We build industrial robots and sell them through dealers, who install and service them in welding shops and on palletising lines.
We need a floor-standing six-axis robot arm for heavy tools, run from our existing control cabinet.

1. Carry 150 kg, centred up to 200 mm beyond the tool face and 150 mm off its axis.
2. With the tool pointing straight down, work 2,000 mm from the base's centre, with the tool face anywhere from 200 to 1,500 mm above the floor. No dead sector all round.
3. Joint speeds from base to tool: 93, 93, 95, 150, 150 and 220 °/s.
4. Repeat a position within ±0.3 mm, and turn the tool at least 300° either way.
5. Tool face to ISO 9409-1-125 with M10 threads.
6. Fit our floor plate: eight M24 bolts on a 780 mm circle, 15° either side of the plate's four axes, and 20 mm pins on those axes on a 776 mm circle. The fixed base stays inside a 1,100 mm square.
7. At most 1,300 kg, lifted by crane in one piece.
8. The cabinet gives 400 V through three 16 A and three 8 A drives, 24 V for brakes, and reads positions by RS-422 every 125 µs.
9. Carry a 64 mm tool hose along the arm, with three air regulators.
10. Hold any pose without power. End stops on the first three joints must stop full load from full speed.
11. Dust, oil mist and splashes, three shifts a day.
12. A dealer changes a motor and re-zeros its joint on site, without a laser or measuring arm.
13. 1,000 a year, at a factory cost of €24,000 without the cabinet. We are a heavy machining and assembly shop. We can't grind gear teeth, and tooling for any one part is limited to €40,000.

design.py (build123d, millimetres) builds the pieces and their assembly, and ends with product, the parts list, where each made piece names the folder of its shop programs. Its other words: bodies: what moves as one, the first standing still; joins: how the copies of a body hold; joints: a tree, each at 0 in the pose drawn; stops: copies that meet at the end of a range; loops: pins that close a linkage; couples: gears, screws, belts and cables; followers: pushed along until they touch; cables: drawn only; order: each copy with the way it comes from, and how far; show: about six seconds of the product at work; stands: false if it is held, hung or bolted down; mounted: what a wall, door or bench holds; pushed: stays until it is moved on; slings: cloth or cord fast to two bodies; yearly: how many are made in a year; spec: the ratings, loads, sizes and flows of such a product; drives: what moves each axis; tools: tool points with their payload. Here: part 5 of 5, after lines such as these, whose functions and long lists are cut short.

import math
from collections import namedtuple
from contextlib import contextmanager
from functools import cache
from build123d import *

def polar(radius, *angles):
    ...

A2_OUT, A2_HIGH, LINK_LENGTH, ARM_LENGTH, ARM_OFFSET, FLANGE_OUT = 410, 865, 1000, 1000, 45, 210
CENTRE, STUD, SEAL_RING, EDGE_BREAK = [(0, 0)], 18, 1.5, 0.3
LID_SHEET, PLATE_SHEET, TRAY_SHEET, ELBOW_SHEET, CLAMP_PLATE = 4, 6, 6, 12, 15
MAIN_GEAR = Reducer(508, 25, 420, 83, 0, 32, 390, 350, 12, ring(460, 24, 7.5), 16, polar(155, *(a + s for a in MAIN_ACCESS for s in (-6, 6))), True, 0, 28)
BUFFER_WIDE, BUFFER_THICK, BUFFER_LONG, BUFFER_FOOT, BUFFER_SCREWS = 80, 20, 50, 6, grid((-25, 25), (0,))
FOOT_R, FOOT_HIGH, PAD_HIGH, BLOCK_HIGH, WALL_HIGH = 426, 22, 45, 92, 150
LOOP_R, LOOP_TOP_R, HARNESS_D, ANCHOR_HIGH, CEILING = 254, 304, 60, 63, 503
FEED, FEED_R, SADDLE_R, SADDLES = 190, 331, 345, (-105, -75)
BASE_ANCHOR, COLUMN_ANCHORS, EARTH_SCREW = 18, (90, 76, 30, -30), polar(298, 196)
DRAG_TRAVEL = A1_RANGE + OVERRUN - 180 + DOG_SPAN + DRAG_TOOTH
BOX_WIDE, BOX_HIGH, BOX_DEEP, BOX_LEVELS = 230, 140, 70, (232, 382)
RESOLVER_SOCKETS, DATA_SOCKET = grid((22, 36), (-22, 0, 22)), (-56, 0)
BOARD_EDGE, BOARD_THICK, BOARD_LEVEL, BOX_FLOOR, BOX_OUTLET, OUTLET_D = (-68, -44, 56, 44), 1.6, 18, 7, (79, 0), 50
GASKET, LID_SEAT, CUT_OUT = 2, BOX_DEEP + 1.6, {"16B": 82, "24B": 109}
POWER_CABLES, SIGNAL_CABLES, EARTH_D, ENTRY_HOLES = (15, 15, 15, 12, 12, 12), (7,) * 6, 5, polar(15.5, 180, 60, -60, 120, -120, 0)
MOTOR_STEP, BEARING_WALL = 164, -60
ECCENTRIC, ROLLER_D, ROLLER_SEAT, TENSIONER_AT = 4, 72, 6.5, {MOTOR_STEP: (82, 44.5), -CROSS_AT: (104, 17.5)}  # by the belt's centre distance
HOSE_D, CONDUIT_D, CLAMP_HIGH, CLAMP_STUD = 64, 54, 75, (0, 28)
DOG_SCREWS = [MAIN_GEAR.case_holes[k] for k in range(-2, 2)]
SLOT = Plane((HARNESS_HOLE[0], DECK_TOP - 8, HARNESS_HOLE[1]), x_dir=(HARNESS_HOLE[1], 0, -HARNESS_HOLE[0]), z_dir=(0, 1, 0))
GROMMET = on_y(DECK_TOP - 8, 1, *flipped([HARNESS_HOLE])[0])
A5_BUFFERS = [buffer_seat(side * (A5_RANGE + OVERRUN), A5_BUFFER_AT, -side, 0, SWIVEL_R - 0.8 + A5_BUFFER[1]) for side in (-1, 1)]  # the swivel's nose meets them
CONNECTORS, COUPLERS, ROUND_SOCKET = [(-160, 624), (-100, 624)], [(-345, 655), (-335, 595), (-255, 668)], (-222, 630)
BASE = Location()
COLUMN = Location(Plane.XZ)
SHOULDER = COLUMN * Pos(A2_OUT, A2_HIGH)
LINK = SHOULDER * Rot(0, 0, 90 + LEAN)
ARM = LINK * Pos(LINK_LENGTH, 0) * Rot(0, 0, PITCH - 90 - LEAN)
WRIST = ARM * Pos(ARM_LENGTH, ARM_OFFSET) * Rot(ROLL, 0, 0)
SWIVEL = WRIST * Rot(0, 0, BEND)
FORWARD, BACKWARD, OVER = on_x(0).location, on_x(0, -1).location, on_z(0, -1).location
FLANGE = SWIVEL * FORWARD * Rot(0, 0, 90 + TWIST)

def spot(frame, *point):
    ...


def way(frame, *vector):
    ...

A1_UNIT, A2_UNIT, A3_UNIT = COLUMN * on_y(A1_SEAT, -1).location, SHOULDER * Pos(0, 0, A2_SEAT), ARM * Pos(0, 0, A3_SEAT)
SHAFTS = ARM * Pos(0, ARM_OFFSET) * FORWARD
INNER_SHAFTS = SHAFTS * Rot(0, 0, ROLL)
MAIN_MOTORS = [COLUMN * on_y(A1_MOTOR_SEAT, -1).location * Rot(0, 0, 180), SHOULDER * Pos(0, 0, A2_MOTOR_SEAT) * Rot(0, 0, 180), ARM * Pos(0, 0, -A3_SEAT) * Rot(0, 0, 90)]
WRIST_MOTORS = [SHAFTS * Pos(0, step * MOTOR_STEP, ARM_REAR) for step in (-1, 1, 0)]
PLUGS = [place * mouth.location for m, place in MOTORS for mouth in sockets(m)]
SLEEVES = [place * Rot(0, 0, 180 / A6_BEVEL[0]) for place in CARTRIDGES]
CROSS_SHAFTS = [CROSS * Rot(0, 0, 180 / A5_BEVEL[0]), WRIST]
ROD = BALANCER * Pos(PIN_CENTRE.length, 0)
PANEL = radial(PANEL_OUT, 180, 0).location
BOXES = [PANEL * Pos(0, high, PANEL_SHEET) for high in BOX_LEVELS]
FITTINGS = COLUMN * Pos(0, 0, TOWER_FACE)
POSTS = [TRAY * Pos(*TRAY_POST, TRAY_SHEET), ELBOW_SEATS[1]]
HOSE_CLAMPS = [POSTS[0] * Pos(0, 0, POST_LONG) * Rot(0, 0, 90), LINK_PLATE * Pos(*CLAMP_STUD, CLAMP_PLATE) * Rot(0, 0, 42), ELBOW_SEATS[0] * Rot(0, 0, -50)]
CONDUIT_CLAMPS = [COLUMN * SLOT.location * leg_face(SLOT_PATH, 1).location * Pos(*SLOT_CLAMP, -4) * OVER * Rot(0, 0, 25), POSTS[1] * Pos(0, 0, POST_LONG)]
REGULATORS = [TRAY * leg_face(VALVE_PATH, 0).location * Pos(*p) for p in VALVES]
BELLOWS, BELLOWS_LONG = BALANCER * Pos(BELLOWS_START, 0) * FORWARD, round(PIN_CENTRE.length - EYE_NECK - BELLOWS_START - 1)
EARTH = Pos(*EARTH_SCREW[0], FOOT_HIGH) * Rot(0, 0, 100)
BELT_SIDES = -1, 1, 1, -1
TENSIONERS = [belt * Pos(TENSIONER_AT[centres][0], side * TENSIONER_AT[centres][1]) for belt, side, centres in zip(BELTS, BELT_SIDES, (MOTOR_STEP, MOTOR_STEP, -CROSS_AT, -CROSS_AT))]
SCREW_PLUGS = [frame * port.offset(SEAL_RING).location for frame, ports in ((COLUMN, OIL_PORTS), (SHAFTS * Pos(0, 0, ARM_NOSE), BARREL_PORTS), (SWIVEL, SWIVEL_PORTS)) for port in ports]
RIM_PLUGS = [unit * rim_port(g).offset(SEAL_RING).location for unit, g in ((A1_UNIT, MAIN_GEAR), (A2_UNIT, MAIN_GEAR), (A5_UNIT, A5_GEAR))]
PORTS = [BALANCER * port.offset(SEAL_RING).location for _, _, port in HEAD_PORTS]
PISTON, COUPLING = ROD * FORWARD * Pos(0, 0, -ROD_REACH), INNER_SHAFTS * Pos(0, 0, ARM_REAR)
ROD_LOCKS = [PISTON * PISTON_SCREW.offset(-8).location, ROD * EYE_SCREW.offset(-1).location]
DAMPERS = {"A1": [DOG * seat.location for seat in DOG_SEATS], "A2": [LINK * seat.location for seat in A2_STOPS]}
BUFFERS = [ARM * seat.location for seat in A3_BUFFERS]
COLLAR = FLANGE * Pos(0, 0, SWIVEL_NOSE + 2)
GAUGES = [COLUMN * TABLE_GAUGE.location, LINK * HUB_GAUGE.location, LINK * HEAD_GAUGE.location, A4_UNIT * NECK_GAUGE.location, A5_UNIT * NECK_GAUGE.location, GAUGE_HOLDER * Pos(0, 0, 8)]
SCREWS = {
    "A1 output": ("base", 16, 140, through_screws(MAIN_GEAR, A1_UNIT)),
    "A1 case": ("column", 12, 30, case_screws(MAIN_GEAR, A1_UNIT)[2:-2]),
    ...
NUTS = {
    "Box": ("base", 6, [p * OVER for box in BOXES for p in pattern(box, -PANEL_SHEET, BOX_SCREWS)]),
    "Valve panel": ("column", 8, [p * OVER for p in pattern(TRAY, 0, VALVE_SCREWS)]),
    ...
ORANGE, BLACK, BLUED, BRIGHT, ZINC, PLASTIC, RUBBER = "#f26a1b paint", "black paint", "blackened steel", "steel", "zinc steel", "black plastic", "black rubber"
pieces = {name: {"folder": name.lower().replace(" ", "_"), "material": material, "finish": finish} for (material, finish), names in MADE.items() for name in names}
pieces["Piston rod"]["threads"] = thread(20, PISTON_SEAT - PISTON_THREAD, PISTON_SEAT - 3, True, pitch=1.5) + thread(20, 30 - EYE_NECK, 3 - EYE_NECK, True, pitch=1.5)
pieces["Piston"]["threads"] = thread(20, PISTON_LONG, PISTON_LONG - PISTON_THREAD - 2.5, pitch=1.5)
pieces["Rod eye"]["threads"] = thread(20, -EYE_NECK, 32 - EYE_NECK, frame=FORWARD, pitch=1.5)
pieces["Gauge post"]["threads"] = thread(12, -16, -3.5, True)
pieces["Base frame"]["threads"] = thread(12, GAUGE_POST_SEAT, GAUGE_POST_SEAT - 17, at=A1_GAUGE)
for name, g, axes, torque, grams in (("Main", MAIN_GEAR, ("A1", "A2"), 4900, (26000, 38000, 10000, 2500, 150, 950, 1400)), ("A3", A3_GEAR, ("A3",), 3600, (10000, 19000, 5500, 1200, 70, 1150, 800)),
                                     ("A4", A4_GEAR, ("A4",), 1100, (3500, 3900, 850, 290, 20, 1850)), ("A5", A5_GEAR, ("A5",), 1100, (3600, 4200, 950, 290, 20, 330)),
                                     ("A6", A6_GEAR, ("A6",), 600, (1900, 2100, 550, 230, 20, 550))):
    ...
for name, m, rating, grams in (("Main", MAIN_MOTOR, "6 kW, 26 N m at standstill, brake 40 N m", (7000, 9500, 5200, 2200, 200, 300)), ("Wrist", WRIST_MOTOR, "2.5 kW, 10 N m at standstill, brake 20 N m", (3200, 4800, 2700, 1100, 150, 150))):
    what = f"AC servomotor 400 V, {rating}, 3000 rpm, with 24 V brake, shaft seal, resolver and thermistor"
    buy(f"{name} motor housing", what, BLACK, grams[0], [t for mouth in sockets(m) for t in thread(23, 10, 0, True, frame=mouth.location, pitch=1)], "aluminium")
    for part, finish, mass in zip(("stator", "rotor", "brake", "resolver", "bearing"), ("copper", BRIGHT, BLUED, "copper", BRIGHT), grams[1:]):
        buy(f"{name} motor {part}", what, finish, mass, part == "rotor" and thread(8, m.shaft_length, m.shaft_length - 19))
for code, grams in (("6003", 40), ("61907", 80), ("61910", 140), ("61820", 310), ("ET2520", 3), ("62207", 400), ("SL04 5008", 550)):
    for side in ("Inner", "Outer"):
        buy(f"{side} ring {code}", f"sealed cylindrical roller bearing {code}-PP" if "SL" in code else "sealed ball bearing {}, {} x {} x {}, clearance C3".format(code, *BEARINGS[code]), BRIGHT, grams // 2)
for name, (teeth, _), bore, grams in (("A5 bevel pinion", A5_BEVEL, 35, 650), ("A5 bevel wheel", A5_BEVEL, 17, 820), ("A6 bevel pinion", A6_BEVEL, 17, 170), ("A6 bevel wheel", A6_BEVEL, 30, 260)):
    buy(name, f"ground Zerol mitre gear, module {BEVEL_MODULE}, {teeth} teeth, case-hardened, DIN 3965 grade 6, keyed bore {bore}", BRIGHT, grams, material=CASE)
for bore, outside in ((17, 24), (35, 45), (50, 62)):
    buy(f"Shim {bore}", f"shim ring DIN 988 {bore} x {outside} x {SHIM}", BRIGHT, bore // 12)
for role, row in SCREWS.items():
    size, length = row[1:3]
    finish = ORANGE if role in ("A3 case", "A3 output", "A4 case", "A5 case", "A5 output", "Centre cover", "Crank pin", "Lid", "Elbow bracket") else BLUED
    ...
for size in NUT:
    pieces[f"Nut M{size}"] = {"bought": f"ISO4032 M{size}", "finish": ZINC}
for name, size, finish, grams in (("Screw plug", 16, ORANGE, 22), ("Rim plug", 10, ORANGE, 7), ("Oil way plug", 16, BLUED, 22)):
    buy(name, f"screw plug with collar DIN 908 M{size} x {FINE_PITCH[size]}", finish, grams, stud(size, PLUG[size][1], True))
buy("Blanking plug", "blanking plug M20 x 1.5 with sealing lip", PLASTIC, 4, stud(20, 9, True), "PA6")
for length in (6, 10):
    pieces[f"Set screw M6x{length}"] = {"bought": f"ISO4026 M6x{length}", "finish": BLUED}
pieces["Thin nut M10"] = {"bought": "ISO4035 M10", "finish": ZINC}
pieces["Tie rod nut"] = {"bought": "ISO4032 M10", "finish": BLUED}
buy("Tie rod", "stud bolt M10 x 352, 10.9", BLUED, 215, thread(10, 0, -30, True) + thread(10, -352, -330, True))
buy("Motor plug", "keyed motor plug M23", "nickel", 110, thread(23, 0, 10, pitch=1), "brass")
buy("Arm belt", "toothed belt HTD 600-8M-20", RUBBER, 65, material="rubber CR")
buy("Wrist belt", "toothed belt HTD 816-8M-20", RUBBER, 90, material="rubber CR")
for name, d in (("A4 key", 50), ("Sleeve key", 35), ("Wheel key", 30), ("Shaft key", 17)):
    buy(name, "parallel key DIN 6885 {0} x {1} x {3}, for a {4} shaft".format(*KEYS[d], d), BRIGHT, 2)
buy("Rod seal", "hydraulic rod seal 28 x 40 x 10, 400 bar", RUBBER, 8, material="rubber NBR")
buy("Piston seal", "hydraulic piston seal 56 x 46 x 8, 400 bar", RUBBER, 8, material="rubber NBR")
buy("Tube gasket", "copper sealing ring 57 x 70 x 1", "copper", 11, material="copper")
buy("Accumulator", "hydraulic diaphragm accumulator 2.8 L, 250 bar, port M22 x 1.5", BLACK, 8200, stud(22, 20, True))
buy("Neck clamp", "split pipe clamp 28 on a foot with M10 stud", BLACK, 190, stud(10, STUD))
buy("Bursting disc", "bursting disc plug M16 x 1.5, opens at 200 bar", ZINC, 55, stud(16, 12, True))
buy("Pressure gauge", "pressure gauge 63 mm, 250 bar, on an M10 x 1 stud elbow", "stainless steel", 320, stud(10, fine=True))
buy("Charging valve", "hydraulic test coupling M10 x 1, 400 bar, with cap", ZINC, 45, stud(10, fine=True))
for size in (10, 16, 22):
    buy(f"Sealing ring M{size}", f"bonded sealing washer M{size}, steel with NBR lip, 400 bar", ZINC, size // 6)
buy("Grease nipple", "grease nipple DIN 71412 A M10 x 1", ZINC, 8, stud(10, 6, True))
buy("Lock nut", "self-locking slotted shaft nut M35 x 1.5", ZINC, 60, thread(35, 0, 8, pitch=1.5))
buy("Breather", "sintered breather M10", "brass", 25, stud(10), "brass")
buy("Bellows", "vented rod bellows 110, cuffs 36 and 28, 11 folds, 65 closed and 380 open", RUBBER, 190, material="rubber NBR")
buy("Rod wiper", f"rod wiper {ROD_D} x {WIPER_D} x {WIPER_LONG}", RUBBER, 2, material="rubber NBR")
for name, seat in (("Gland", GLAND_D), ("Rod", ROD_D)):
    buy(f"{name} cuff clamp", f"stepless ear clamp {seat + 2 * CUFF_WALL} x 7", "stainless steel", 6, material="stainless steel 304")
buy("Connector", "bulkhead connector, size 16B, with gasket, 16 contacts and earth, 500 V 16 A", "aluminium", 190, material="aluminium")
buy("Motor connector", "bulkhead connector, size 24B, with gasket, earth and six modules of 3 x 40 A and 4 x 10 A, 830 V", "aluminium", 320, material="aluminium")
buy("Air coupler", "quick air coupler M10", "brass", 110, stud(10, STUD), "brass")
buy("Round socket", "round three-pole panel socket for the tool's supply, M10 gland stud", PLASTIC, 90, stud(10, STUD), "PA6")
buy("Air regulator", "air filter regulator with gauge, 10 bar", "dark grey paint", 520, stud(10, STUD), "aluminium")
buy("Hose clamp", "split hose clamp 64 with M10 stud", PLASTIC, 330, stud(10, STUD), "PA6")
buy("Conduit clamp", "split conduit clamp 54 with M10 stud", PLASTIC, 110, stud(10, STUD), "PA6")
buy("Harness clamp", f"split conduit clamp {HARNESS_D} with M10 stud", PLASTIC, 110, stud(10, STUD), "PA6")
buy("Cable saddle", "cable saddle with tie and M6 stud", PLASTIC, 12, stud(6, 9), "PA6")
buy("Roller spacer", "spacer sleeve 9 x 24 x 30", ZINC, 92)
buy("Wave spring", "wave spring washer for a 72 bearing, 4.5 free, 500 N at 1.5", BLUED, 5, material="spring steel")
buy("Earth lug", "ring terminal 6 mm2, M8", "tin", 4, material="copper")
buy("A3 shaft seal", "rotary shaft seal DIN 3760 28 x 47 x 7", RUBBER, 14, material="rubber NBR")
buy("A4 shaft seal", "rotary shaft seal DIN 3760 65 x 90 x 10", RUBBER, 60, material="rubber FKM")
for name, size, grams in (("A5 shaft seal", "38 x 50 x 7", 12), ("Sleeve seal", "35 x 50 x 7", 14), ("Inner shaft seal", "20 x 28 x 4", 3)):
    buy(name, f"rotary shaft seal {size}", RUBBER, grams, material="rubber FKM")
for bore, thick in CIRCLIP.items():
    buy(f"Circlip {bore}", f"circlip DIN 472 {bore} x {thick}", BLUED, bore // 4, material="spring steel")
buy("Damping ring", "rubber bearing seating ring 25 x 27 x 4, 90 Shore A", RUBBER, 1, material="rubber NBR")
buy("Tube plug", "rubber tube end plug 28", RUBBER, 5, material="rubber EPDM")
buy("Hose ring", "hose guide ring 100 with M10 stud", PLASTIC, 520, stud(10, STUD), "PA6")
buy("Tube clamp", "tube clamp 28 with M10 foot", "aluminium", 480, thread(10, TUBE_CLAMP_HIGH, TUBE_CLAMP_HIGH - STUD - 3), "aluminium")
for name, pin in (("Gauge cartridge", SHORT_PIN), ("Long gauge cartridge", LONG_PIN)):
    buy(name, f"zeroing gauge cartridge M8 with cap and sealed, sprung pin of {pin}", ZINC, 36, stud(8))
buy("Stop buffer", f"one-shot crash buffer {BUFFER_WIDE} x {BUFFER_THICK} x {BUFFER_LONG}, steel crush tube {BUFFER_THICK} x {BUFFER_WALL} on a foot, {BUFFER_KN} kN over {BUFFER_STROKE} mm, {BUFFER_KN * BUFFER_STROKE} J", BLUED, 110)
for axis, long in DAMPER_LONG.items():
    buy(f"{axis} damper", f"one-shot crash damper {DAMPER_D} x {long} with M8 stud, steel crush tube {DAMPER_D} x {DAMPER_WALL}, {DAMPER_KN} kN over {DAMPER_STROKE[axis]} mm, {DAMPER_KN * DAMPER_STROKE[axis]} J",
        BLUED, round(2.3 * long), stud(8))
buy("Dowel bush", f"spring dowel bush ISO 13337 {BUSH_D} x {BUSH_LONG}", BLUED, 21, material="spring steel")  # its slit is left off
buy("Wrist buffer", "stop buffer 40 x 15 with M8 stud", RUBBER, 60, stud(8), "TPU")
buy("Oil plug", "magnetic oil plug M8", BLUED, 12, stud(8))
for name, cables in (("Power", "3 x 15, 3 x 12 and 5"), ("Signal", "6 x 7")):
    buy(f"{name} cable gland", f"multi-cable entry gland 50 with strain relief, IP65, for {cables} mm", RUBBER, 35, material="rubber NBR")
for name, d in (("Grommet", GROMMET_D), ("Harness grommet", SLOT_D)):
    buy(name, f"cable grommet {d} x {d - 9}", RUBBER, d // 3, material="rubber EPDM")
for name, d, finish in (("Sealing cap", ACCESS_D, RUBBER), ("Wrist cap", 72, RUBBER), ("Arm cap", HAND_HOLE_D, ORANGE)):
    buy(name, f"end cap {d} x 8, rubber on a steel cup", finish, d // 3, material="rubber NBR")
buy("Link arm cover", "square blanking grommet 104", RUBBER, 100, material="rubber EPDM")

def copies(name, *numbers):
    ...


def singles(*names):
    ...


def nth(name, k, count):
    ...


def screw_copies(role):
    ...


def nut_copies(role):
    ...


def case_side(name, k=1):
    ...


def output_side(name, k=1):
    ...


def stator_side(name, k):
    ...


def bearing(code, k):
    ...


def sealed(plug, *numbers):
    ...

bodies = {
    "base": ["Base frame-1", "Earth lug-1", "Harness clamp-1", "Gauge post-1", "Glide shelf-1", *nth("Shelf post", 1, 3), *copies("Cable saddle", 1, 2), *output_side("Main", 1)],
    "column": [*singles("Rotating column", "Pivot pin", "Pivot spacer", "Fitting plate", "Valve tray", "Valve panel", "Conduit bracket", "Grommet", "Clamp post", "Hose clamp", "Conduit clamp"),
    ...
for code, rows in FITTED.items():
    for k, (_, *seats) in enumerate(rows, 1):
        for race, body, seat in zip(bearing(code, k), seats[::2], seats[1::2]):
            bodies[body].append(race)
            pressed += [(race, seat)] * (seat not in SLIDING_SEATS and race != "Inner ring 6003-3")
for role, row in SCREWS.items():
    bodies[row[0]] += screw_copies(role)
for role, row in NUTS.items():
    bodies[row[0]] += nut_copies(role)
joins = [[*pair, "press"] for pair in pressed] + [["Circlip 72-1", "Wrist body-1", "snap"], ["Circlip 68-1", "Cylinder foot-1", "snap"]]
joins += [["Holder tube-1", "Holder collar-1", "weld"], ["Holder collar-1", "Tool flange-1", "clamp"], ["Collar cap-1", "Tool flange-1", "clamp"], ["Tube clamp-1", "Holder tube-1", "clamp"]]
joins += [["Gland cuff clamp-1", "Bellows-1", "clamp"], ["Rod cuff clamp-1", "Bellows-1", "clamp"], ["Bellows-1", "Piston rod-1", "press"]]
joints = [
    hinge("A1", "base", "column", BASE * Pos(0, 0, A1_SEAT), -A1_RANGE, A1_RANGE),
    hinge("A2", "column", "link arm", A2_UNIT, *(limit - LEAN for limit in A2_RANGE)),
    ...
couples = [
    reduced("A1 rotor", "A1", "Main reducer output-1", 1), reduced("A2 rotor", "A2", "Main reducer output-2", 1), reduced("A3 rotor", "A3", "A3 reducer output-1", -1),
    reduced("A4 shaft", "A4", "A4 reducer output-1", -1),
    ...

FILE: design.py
# Counterbalance: nitrogen at 90 bar and oil at 100 to 119 bar pull the rod with 18 to 22 kN, which takes up to 3,900 N m off A2.
# Its bursting disc opens at 200 bar, under the 250 of the accumulator; the rod then pulls with 37 kN.
# The A6 motor turns with A5 as well as with A4
drives = [{"joint": axis, "by": [f"{name} motor stator-{k}", f"{name} motor rotor-{k}"], "rated": rated, "peak": peak, "speed": speed, "brake": True, **more}
          for axis, name, k, rated, peak, speed, more in (("A1", "Main", 1, 4000, 10000, 93, {}), ("A2", "Main", 2, 4000, 10000, 93, {}), ("A3", "Main", 3, 3600, 9000, 95, {}),
                                                          ("A4", "Wrist", 1, 950, 2200, 150, {}), ("A5", "Wrist", 2, 900, 2200, 150, {"with": "A4"}), ("A6", "Wrist", 3, 580, 1300, 220, {"with": "A4"}))]


# ---- Cables and hoses


def run(body, frame, *stations):
    """Stations (x, y, z, and the heading's x, y, z) in a frame."""
    return [[body, spot(frame, *s[:3]), way(frame, *Vector(s[3:]).normalized())] for s in stations]


def lane(*stretches):
    """The route of one cable of a bundle, from stretches (route, its place in the bundle there)."""
    side, ahead, out = Vector(0, 0, 1), Vector(stretches[0][0][0][2]), []
    for route, offset in stretches:
        for body, point, heading in route:
            last, ahead = ahead, Vector(heading)
            side -= (last + ahead) * (side.dot(ahead) / (1 + last.dot(ahead)))
            out.append([body, spot(Plane(point, x_dir=side, z_dir=ahead).location, *offset), heading])
    return out


def round_core(body, radius, sense, *stations):
    return run(body, BASE, *((*polar(radius, angle)[0], z, *polar(sense, angle + 90)[0], 0) for angle, z in stations))


LOW, HIGH = FOOT_HIGH + 2 + HARNESS_D / 2, CEILING - ANCHOR_HIGH


def through_clamp(body, place, high, half, sense=1):
    return run(body, place, *((sense * x, 0, high, sense, 0, 0) for x in (-half, half)))


def in_bend(angle, z, climb):
    """A station of the loop's bend, which leans outward as it climbs."""
    lean, (ahead, up) = (LOOP_TOP_R - LOOP_R) / (HIGH - LOW), polar(1, climb)[0]
    return run("base" if climb <= 90 else "column", Rot(0, 0, angle), (LOOP_R + lean * (z - LOW), 0, z, lean * up, ahead, up))[0]


def under_table(*angles):
    return round_core("column", LOOP_TOP_R, -1, *((angle, HIGH) for angle in angles))


# All twelve cables share one corrugated conduit, which lies on the base's floor and doubles back under the turntable at a radius of three diameters, so that it rolls as A1 turns.
# Two clamps hold the end of its upper run level, and the shelf carries that run where it grows long
LOOP_BEND = (186, LOW, 0), (211, 83, 30), (226, 151, 60), (231, 240, 90), (226, 332, 120), (211, 408, 150), (188, HIGH, 180)
DRUM_LOOP = (round_core("base", LOOP_R, 1, *((BASE_ANCHOR + angle, FOOT_HIGH + ANCHOR_HIGH) for angle in (-4, 4)), *((angle, LOW) for angle in (74, 110, 147)))
             + [in_bend(*station) for station in LOOP_BEND] + under_table(154, 124, COLUMN_ANCHORS[0] + 3, COLUMN_ANCHORS[1] - 3))
# The cables of A1 and A2 leave it for the grommet; a second length, in two clamps, takes the other eight on to theirs
TABLE_CONDUIT = under_table(COLUMN_ANCHORS[2] + 18, COLUMN_ANCHORS[2], 0, COLUMN_ANCHORS[3] - 3)
TO_LOOP = round_core("base", FEED_R, 1, *((angle, FEED) for angle in (-135, *SADDLES, -50, -24))) + DRUM_LOOP
LOOP_LANES = polar(8.8, 0, 120, 240) + polar(15.8, 60, 180, 300), polar(19.5, -22, 22, 98, 142, 218, 262)
# The arm's conduit crosses A2 on its axis and passes close beside that of A3, so that its length changes little as they turn, and slides freely in the link arm.
# It arches over the elbow at R 130, which is eight diameters of its thickest cable
CONDUIT = (through_clamp("column", CONDUIT_CLAMPS[0], 48, 14) + run("column", COLUMN, (266, 672, 336, 1, 0.2, 1.1))
           + run("link arm", LINK, (0, 0, 354, 1, -0.6, -0.75), (200, 6, 311, 1, 0.55, 0.2), (700, 0, 314, 1, -0.1, 0), (840, 42, 315, 1, 0.85, 0.1))
           + run("arm", ARM, (-43, 0, 350, 0.2, 1, 0.15), (107, 107, 354, 1, -0.15, -0.15), (213, 74, 291, 0.5, -0.2, -0.75)) + through_clamp("arm", CONDUIT_CLAMPS[1], 48, 14))
TO_COLUMN = run("column", COLUMN * GROMMET.location, (0, 0, -8, 0, 0, 1), (0, 0, 20, 0, 0, 1))
TO_ARM = (TABLE_CONDUIT + run("column", COLUMN * SLOT.location, (0, 0, 0, -0.1, 0.1, 1)) + CONDUIT
          + run("arm", ARM, (288, 73, 127, 1, 0.3, 0), (326, 133, 126, -0.15, 1, 0), (254, 197, 117, -1, 0.2, -0.05), (172, 204, 115, -1, 0.25, 0), (90, 221, 113, -1, 0.22, 0), (10, 241, 113, -1, 0.25, 0),
                (-48, 284, 76, -0.3, 0.6, -0.8), (-56, 312, 0, 0, 0, -1), (-56, 290, -92, 0, -0.6, -0.8), (-56, 225, -134, 0, -1, -0.2)))
LAST_LEGS = [run("column", COLUMN, (70, 730, -240, -0.8, 0.6, 0)), [], run("arm", ARM, (-135, 135, -250, -0.4, -0.4, -1)),
             run("arm", ARM, (-120, 120, -134, -0.3, -1, 0), (-128, -30, -134, 0, -1, 0)), run("arm", ARM, (-115, 180, -138, -1, 0, 0)), run("arm", ARM, (-135, 115, -150, -0.6, -0.8, 0))]


def motor_cable(axis, signal):
    """Power with brake from the lower box, or resolver with thermistor from the board in the upper one."""
    box, outlet = BOXES[signal], Vector(BOX_OUTLET) + Vector(ENTRY_HOLES[axis])
    start = (*RESOLVER_SOCKETS[axis], BOARD_LEVEL + 8, 1, 0, 1) if signal else (14.6 * (axis - 2.5), 0, LID_SEAT - 11, 1, 0, -0.3)
    trunk, offset = (TO_COLUMN, polar(8.2, 180 * axis + 90 * signal)[0]) if axis < 2 else (TO_ARM, polar(15.6 if signal else 9.7, 90 * axis + 45 * signal)[0])
    route = run("base", box, start, (outlet.X, outlet.Y, 14, 0, 0, -1), (outlet.X, outlet.Y, -4, 0, 0, -1))
    route += run("base", box, (outlet.X + 8, outlet.Y - 34, -22 - outlet.Y / 3, 0.25, -1, 0)) * signal + lane((TO_LOOP, LOOP_LANES[signal][axis]), (trunk + LAST_LEGS[axis], offset))
    route += run(trunk[-1][0], PLUGS[2 * axis + signal], (0, 0, 70, 0, 0, -1), (0, 0, 52, 0, 0, -1))
    return {"d": (SIGNAL_CABLES if signal else POWER_CABLES)[axis], "finish": "grey rubber", "through": route}


PROCESS_HOSE = (run("column", SHOULDER, (-852, -199, 428, 1, 0.22, 0), (-560, -168, 430, 1, -0.15, 0)) + through_clamp("column", HOSE_CLAMPS[0], CLAMP_HIGH, 20)
                + run("column", SHOULDER, (-150, -296, 450, 1, -0.15, 0.1)) + run("link arm", SHOULDER, (0, -130, 492, 0.05, 1, 0.1), (-62, 90, 500, -0.42, 0.9, 0))
                + through_clamp("link arm", HOSE_CLAMPS[1], CLAMP_HIGH, 20) + run("link arm", SHOULDER, (-520, 176, 500, -1, 0, 0))
                + run("arm", SHOULDER, (-830, 470, 560, -0.1, 1, 0.1)) + through_clamp("arm", HOSE_CLAMPS[2], CLAMP_HIGH, 20))
EARTH_WIRE = (run("base", BOXES[0], (53, 0, LID_SEAT - 8, 1, 0, -0.6), (*BOX_OUTLET, 14, 0, 0, -1), (*BOX_OUTLET, -8, 0, 0, -1), (BOX_OUTLET[0] - 20, -60, -46, -0.4, -1, 0))
              + run("base", EARTH, (58, 4, 50, 0, 0, -1), (22, 0, 3.5, -1, 0, 0)))


def air_port(k, side):
    return run("column", REGULATORS[k], (0, 44 * side, 28, 0, -1, 0))

# Air: from the front coupler through the three regulators into the process hose, which ends at the elbow until a tool is fitted.
# The other couplers and the three sockets on the column take the tool's lines, which are left off
AIR_LINES = [run("column", FITTINGS, (*COUPLERS[2], PLATE_SHEET - STUD, 0, 0, -1), (-225, 658, -40, 1, -0.35, 0), (-60, 600, -36, 1, 0, 0), (10, 592, 40, 0, 0, 1), (14, 590, 185, 0, 0, 1), (-30, 589, 232, -1, 0, 0)) + air_port(2, 1),
             air_port(2, -1) + air_port(1, 1), air_port(1, -1) + air_port(0, 1),
             air_port(0, -1) + run("column", COLUMN, (-455, 586, 431, -1, 0, 0), (-492, 622, 430, 0, 1, 0)) + PROCESS_HOSE]


# ---- Order of assembly
# Faces, plugs and screws that close an oil room get liquid gasket. The harness is laid in its split clamps before the lids, cable cover and drum go on.
# Then the gears get their oil and grease, and the counterbalance is charged with the link arm upright. These steps aren't listed


def put(names, frame, travel, *heading):
    """They come along the frame's z, or the heading given; a negative travel turns that round."""
    heading = [math.copysign(1, travel) * v for v in heading or (0, 0, 1)]
    return {"put": [names] if isinstance(names, str) else names, "from": way(frame, *heading), "travel": abs(travel)}


def led(name, frame, *moves):
    return {"put": [name], "path": [way(frame, *move) for move in moves]}


def keyed(name, frame, travel):
    return led(name, frame, (4, 0, 0), (0, 0, travel))


def screwed(role, more=10):
    _, _, length, places = SCREWS[role]
    return put(screw_copies(role), places[0], length + more)


def nutted(role):
    return put(nut_copies(role), NUTS[role][2][0], 20)


def with_belt(pulley, belt):
    return [group(f"belted {pulley}", pulley, put(belt, WRIST, 40)), put(f"@belted {pulley}", WRIST, -60)]


def tensioner(k, *moves):
    """The roller goes in swung back, with its screw finger-tight. It is turned against its belt and clamped once both pulleys are fast."""
    place = TENSIONERS[k - 1]
    spacer = [led(f"Roller spacer-{k // 2}", place, *moves)] * (k % 2 == 0)
    return [*spacer, group(f"tensioner {k}", f"Eccentric-{k}", put(bearing("62207", k), place, 30)), led(f"@tensioner {k}", place, *moves), screwed(f"Tensioner {k}", 130)]


def damped(axis):
    return [led(f"{axis} damper-{k}", place, (0, 0, 10), (250, 0, 0)) for k, place in enumerate(DAMPERS[axis], 1)]


def plugged(plug, *numbers, travel=30):
    places = RIM_PLUGS if plug == "Rim plug" else SCREW_PLUGS
    return [put(name, places[k - 1], travel) for k in numbers for name in sealed(plug, k)]


def each(names, places, travel):
    return [put(name, place, travel) for name, place in zip(names, places)]


def group(name, first, *steps):
    return {"group": name, "steps": [{"put": [first] if isinstance(first, str) else first}, *steps]}


def reducer(name, k=1):
    return [*case_side(name, k), *output_side(name, k), *[f"{name} reducer input-1"] * (name in ("A4", "A5"))]


def motor(name, k):
    return [*stator_side(name, k), f"{name} motor rotor-{k}"]


def main_drive(k):
    """The reducer's input gear is drawn onto the motor's shaft, and goes in with the motor."""
    place = MAIN_MOTORS[k - 1]
    return [group(f"A{k} motor", motor("Main", k), put(f"A{k} reducer input-1", place, 70), screwed(f"A{k} input", 260)), put(f"@A{k} motor", place, -400), screwed(f"A{k} motor", 300)]


def wrist_drive(k):
    """The pinion goes in with its motor, from the side that has no flange, into the slack belt."""
    place, axis = WRIST_MOTORS[k - 1], f"A{k + 3}"
    return [group(f"{axis} motor", motor("Wrist", k), put(f"{axis} belt pinion-1", place, 60), put(bearing("6003", k), place, 20), screwed(f"{axis} pinion")), put(f"@{axis} motor", place, -170),
            screwed(f"{axis} motor", 220)]


def looped(name):
    """An endless belt is passed through a motor's opening and hung on its shaft's pulley."""
    return {"put": [name], "in_place": "threaded"}


def cartridge(k):
    sleeve = group(f"sleeve {k}", f"Gear sleeve-{k}", keyed(f"Wheel key-{k}", SLEEVES[k - 1], 30), put(f"A6 bevel wheel-{k}", WRIST, 40), put(f"Shim 35-{k}", WRIST, -90), put(bearing("61907", 2 * k - 1), WRIST, -90))
    trunnion = [put(bearing("61820", 1), WRIST, -30)] * (k == 2)  # pressed onto the bare cartridge; its outer ring then slides into the cheek
    return group(f"cartridge {k}", f"Bearing cartridge-{k}", *trunnion, put(f"Sleeve seal-{k}", WRIST, -30), sleeve, put(f"@sleeve {k}", WRIST, 90), put(bearing("61907", 2 * k), WRIST, -40))


SWIVEL_STEPS = group(
    "swivel", "Swivel housing-1",
    # The pinion is pressed onto the bare input shaft, which stands on the anvil, before that goes into its reducer
    group("A6 input", "A6 reducer input-1", put("Shim 17-2", FLANGE, -30), keyed("Shaft key-6", SWIVEL * BACKWARD, 30), put("A6 bevel pinion-2", FLANGE, -30)),
    group("A6 drive", reducer("A6"), put("@A6 input", FLANGE, -60)),
    put("@A6 drive", FLANGE, 180), screwed("A6 case", 30), put(reducer("A5"), SWIVEL, 60), screwed("A5 case", 30),
    put("Gauge holder-1", SWIVEL, 60), screwed("Gauge holder"), *each(["Gauge cartridge-3", "Long gauge cartridge-3"], GAUGES[4:], 50),
    *plugged("Screw plug", 7, 8), *plugged("Rim plug", 3))
LONG_SHAFT_STEPS = group(
    "long shafts", "A5 shaft-1", keyed("Sleeve key-4", INNER_SHAFTS, 30),
    group("A5 bevel", "A5 bevel pinion-1", put("Shim 50-1", SHAFTS, -20), put(bearing("61910", 2), SHAFTS, -20), put("Pinion carrier-1", SHAFTS, -30)), put("@A5 bevel", SHAFTS, 40),
    group("A6 shaft", "A6 shaft-1", put(bearing("ET2520", 1), SHAFTS, -450), {"put": ["Damping ring-1"], "in_place": "opened"}), put("@A6 shaft", SHAFTS, 900), put("Inner shaft seal-3", SHAFTS, 40),
    put(bearing("6003", 3), SHAFTS, 40), put("Shim 17-1", SHAFTS, 30), keyed("Shaft key-5", INNER_SHAFTS, 30), put("A6 bevel pinion-1", SHAFTS, 30))
# The centre cover and the trunnion centre the A5 reducer before its output is screwed to the cheek.
# The A4 case's screws ride in their holes; once the wrist is in the barrel it is turned about A4, so that each in turn stands clear of the cheeks for the driver.
WRIST_STEPS = group(
    "wrist", "Wrist body-1", put(copies("Oil plug", 3, 4), WRIST, 30, 1, 0, 0), *each(copies("Wrist buffer", 1, 2), [WRIST * seat.location for seat in A5_BUFFERS], 30),
    put(bearing("61910", 3), WRIST, 60), put("Circlip 72-1", WRIST, 60), group("A5 wheel", "A5 bevel wheel-1", put("Shim 50-2", WRIST, 20)), led("@A5 wheel", WRIST, (0, 0, -46), (-130, 0, 0)),
    SWIVEL_STEPS, put("@swivel", WRIST, 250, 1, 0, 0), put("Centre cover-1", WRIST, 70), screwed("Centre cover"),
    cartridge(1), put("@cartridge 1", WRIST, -150), screwed("Cartridge", 60), cartridge(2), put("@cartridge 2", WRIST, -150), screwed("Trunnion", 60), screwed("A5 output", 20),
    *(keyed(f"Sleeve key-{k}", SLEEVES[k - 1], -60) for k in (1, 2)), put("Sleeve pulley-1", WRIST, -60), *with_belt("A6 input pulley-1", "Wrist belt-1"), *tensioner(3, (0, 0, 80)),
    *(step for k in (1, 2) for step in (
        group(f"cross shaft {k}", f"Cross shaft-{k}", keyed(f"Shaft key-{k}", CROSS_SHAFTS[k - 1], 30)), put(f"@cross shaft {k}", WRIST, -250),
        put(f"Inner shaft seal-{k}", WRIST, -60), put(bearing("6003", k + 3), WRIST, -60), keyed(f"Shaft key-{k + 2}", CROSS_SHAFTS[k - 1], -30))),
    put("Shaft pulley-1", WRIST, -40), *with_belt("A5 input pulley-1", "Wrist belt-2"), *tensioner(4, (0, 0, 80)), put("Belt cover-1", WRIST, -30), screwed("Belt cover"), put("Wrist cap-1", WRIST, 100),
    LONG_SHAFT_STEPS, put("@long shafts", SHAFTS, -60),
    group("A4 reducer", reducer("A4"), put("A5 shaft seal-1", SHAFTS, 60), screwed("A4 case")), put("@A4 reducer", SHAFTS, -850), screwed("A4 output"))
BALANCER_STEPS = group(
    "counterbalance", "Cylinder head-1", *(put(name, ROD, -100, 1, 0, 0) for name in singles("Gland", "Rod seal", "Tube gasket")),
    group("piston", "Piston-1", {"put": ["Piston seal-1"], "in_place": "opened"}, put("Piston rod-1", ROD, 40, 1, 0, 0), put("Set screw M6x10-1", ROD_LOCKS[0], 30)), put("@piston", ROD, -260, 1, 0, 0),
    *each(["Sealing ring M22-1", *copies("Sealing ring M16", 9, 10), *nth("Sealing ring M10", 2, 3)], PORTS, 20),
    *each([*singles("Accumulator", "Oil way plug", "Bursting disc", "Pressure gauge"), *copies("Charging valve", 1, 2)], PORTS, 30),
    put("Cylinder tube-1", ROD, -230, 1, 0, 0), group("foot", "Cylinder foot-1", put(["Neck clamp-1", "Grease nipple-1"], ROD, 30, 0, 1, 0)), put("@foot", ROD, -30, 1, 0, 0),
    put(nth("Tie rod", 1, 4), ROD, 380, 1, 0, 0), put(nth("Tie rod nut", 1, 4), ROD, 30, 1, 0, 0),
    put("Rod wiper-1", BELLOWS, 160), group("bellows", "Bellows-1", put("Gland cuff clamp-1", BELLOWS, -20), put("Rod cuff clamp-1", BELLOWS, 20)), put("@bellows", BELLOWS, 180),
    put("Rod eye-1", ROD, 40, 1, 0, 0), put("Set screw M6x10-2", ROD, 30), put(bearing("SL04 5008", 2), ROD, 50),
    put(bearing("SL04 5008", 1), ROD, -70), put("Circlip 68-1", ROD, -40), put(singles("Pivot spacer", "Crank spacer"), ROD, -40),
    put("Breather-1", ROD, 30), put("Accumulator guard-1", ROD, 120, 0, 1, 0), screwed("Guard"))
order = [
    {"put": ["Base frame-1"]}, put(["Harness clamp-1", "Gauge post-1", *copies("Cable saddle", 1, 2)], BASE, 400), put("Earth lug-1", BASE, 380), screwed("Earth", 380), put("Drag ring-1", BASE, 40),
    group("A1 reducer", reducer("Main"), put(nth("Dowel bush", 1, 4), BASE, -30)), put("@A1 reducer", BASE, 50), screwed("A1 output"), *plugged("Rim plug", 1),
    led("Stop dog-1", BASE, (0, 0, -20), (250, 0, 0)),
    put(nth("Shelf post", 1, 3), BASE, 30), put("Glide shelf-1", BASE, 30), screwed("Shelf"),
    group("column", "Rotating column-1", put(copies("Harness clamp", 2, 3, 4, 5), BASE, -110), put(copies("Stop pin", 1, 2), COLUMN, 80)), put("@column", BASE, 200),
    *(led(name, A1_UNIT, (0, 0, 90), (*Vector(hole) * 2,)) for name, hole in zip(screw_copies("A1 case") + screw_copies("Stop dog"), MAIN_GEAR.case_holes[2:-2] + DOG_SCREWS)),
    *damped("A1"), *main_drive(1), put("Gauge cartridge-1", GAUGES[0], 40),
    group("A2 reducer", reducer("Main", 2), *plugged("Rim plug", 2)), put("@A2 reducer", COLUMN, 300), screwed("A2 case"),
    group("link arm", "Link arm-1", *damped("A2"), put(copies("Long gauge cartridge", 1, 2), LINK, 180)), put("@link arm", COLUMN, 300), screwed("A2 output", 200),
    put(nth("Sealing cap", 1, 9), COLUMN, -160), *plugged("Screw plug", 1, 2, 3, 4, travel=140), *main_drive(2),
    group("arm", "Arm-1", put("A3 shaft seal-1", ARM, 120), *(step for k, place in enumerate(BUFFERS, 1) for step in (put(f"Stop buffer-{k}", place, 30), screwed(f"Buffer {k}", BUFFER_LONG))),
          put(reducer("A3"), ARM, 280), screwed("A3 case", 100), put("Cable cover-1", ARM, 130), screwed("Cable cover")),
    put("@arm", ARM, -150), screwed("A3 output", 130), *main_drive(3), put("Barrel-1", SHAFTS, 30), screwed("Barrel", 130), put("A4 shaft seal-1", SHAFTS, 140), put("Wave spring-1", SHAFTS, -160),
    *(step for k in (1, 2) for step in tensioner(k, (0, 0, 2), (MOTOR_STEP / 2, -BELT_SIDES[k - 1] * TENSIONER_AT[MOTOR_STEP][1], 0), (0, 0, 180))),
    WRIST_STEPS, put("@wrist", SHAFTS, 800), put("Gauge cartridge-2", GAUGES[3], 40), *plugged("Screw plug", 5, 6),
    # Nothing is pressed inside the arm: the A4 shaft and the A6 motor plug onto splines, and the A5 pulley comes off with its nut
    group("A4 shaft", "A4 shaft-1", put(bearing("61910", 1), SHAFTS, -40), keyed("A4 key-1", SHAFTS, -30), put("A4 pulley-1", SHAFTS, -30), put(bearing("61907", 5), SHAFTS, -20)),
    put("@A4 shaft", SHAFTS, -820), looped("Arm belt-1"), keyed("Sleeve key-3", INNER_SHAFTS, -120), put("A5 pulley-1", SHAFTS, -120), put("Lock nut-1", SHAFTS, -90), looped("Arm belt-2"),
    *wrist_drive(1), *wrist_drive(2),
    group("A6 motor", motor("Wrist", 3), put("Coupling-1", SHAFTS, 60), put("Set screw M6x6-1", COUPLING, 20, 1, 0, 0)), put("@A6 motor", SHAFTS, -80), screwed("A6 motor", 220),
    # With the motors screwed down, both belts are tensioned and measured through their ports, which are then shut
    put(nth("Blanking plug", 1, 4), SHAFTS, -240), put("Arm cap-1", ARM, -30), put("Tool flange-1", FLANGE, 40), screwed("A6 output", 30), put("Flange insert-1", FLANGE, 30), screwed("Insert", 20),
    BALANCER_STEPS, put("@counterbalance", ROD, -120, 1, 0, 0), put("Pivot pin-1", ROD, 190), put("Sealing cap-10", ROD, 30), put("Crank pin-1", ROD, 260), screwed("Crank pin", 100), put("Grease nipple-2", ROD, 110),
    *each(nth("Motor plug", 1, 12), PLUGS, 14), put(copies("Oil plug", 1, 2), LINK, 150), put(singles("Grommet", "Harness grommet"), BASE, 40),
    put("Conduit bracket-1", BASE, 30), screwed("Conduit bracket"), put("Conduit clamp-1", CONDUIT_CLAMPS[0], 20), nutted("Conduit clamp"), put("Link arm cover-1", LINK, 30),
    put("Rear panel-1", PANEL, 150), screwed("Panel"), put(copies("Junction box", 1, 2), PANEL, 100), screwed("Box", 70), nutted("Box"),
    put(singles("Power cable gland", "Signal cable gland"), PANEL, 80), put("Resolver board-1", PANEL, 70), screwed("Board", 60),
    put(copies("Lid gasket", 1, 2), PANEL, 20), put(singles("Motor box lid", "Box lid"), PANEL, 20), screwed("Lid"), put(singles("Motor connector", "Connector"), PANEL, 30), screwed("Box connector", 30),
    {**put("Left drum half-1", BASE, 450, *polar(1, 63)[0], 0), "turn": {"at": [0, 0, 0], "axis": [0, 0, 1], "angle": -18}}, put("Right drum half-1", BASE, -450, 0, 1, 0), *each(screw_copies("Drum"), SCREWS["Drum"][3], 90),
    group("fitting plate", "Fitting plate-1", put([*copies("Connector", 2, 3), *nth("Air coupler", 1, 3), "Round socket-1"], COLUMN, 40), screwed("Plate connector", 30), nutted("Coupler")),
    put("@fitting plate", COLUMN, 250), screwed("Fitting plate"),
    group("valve tray", "Valve tray-1", put("Valve panel-1", BASE, 40), screwed("Valve panel"), nutted("Valve panel"), put("Clamp post-1", BASE, 40), screwed("Tray post"),
          put("Hose clamp-1", BASE, 40), *(led(name, COLUMN, (0, 0, 22), (0, 200, 0)) for name in nth("Air regulator", 1, 3)), nutted("Regulator")),
    put("@valve tray", COLUMN, 100), screwed("Tray"), put("Clamp plate-1", LINK, 20), screwed("Clamp plate"), put("Hose clamp-2", LINK, 30),
    group("elbow bracket", "Elbow bracket-1", put("Clamp post-2", POSTS[1], 30), screwed("Elbow post"), put("Conduit clamp-2", POSTS[1], 22), put("Hose clamp-3", HOSE_CLAMPS[2], 30), put("Thin nut M10-1", HOSE_CLAMPS[2], -20)),
    put("@elbow bracket", ARM, 320), screwed("Elbow bracket"),
    group("hose holder", "Holder collar-1", put("Holder tube-1", COLLAR, 60, 1, 0, 0), put("Tube clamp-1", COLLAR, 160, 1, 0, 0), put("Tube plug-1", COLLAR, 20, 1, 0, 0), put("Hose ring-1", COLLAR, 30)),
    put("@hose holder", COLLAR, 40), put("Collar cap-1", COLLAR, 40), screwed("Collar"),
]

product = {
    "name": "KR 150/2 six-axis industrial robot",
    "yearly": 1000,
    "pieces": pieces,
    "bodies": bodies,
    "joins": joins,
    "joints": joints,
    "loops": [{"between": ["rod", "link arm"], "at": spot(ROD), "axis": way(ROD, 0, 0, 1)}],
    "couples": couples,
    "followers": [{"joint": "drag ring", "between": ["Drag ring-1", *copies("A1 damper", 1, 2)], "pushed": True}],
    "stops": [{"joint": "drag ring", "at": side * DRAG_TRAVEL, "between": ["Drag ring-1", "Base frame-1"]} for side in (-1, 1)],
    "slings": [["Bellows-1", "cylinder", "rod"]],  # it is fast to both, and folds between them
    "drives": drives,
    "tools": [{"on": "Tool flange-1", "at": spot(FLANGE, 0, 0, FLANGE_OUT), "payload_kg": 150}],
    # Supply: the cabinet takes 400 V three-phase, 32 A, and makes a 600 V link for six amplifiers, 24 V 8 A for the brakes and 24 V 1 A for the resolver board, each fused.
    # Motors: A1 to A3 take 16 A (40 A peak) and A4 to A6 8 A (20 A peak), each from its own fused amplifier, through its own module of the lower box's connector.
    # Motor cables: screened, with a brake pair; 4 x 4 mm2 (15 mm, 23 A) to A1, A2 and A3, and 4 x 1.5 mm2 (12 mm, 13 A) to the wrist motors.
    # Brakes: 24 V, 1 A each, on a pair in the motor's cable, from the cabinet's brake output; they close without power.
    # Resolvers and thermistors: one 7 mm cable each to the resolver board, which samples all six at once and answers the cabinet every 125 us by RS-422 through the upper box's connector.
    # Earth: the lower connector's earth contact is wired to the base frame, and through each motor cable to its motor's housing and seat.
    # The link arm carries the cables in an insulating conduit, and the wrist carries none.
    # Stop: the stop button, guard and enabling switch open the cabinet's two drive contactors and the brake output. The robot has no fan.
    "cables": [
        *(motor_cable(axis, signal) for axis in range(6) for signal in (0, 1)),
        {"d": 6, "finish": "grey rubber", "through": run("base", BOXES[1], (*DATA_SOCKET, BOARD_LEVEL + 8, 0.3, 0, 1), (-32, 0, BOX_DEEP - 11, 0.5, 0, 1))},
        {"d": EARTH_D, "finish": "green plastic", "through": EARTH_WIRE},
        *({"d": 8, "finish": PLASTIC, "through": line} for line in AIR_LINES),
        *({"d": HARNESS_D, "finish": PLASTIC, "through": route} for route in (DRUM_LOOP, TABLE_CONDUIT)),
        {"d": CONDUIT_D, "finish": RUBBER, "through": CONDUIT},
        {"d": HOSE_D, "finish": PLASTIC, "through": PROCESS_HOSE},
    ],
    "order": order,
    "show": [
        {"move": {"A1": -50, "A2": -75, "A3": 25, "A4": 8, "A5": -132}, "seconds": 1.6},
        {"move": {"A2": -45, "A3": 40, "A5": -177}, "seconds": 0.8},
        {"move": {"A1": 45, "A4": 98, "A5": -140, "A6": 180}, "seconds": 1.5},
        {"move": {"A2": -80, "A3": 45, "A4": 8, "A5": -147, "A6": 90}, "seconds": 1},
        {"move": {"A1": 0, "A2": 0, "A3": 0, "A4": 0, "A5": 0, "A6": 0}, "seconds": 1.6},
    ],
    "spec": {"grams": 1140000, "volts": 400, "mates": [["Tool flange-1", "PCD 125"]],  # 1,120 kg, and about 20 kg of hose package and valve tray
             "loads": [{"on": "Tool flange-1", "newtons": 1500, "way": [0, 0, -1], "at": spot(FLANGE, 0, 0, FLANGE_OUT)}, {"in": "Cylinder tube-1", "bar": 200}]},
    "stands": False,
    "mounted": ["Base frame-1"],
}
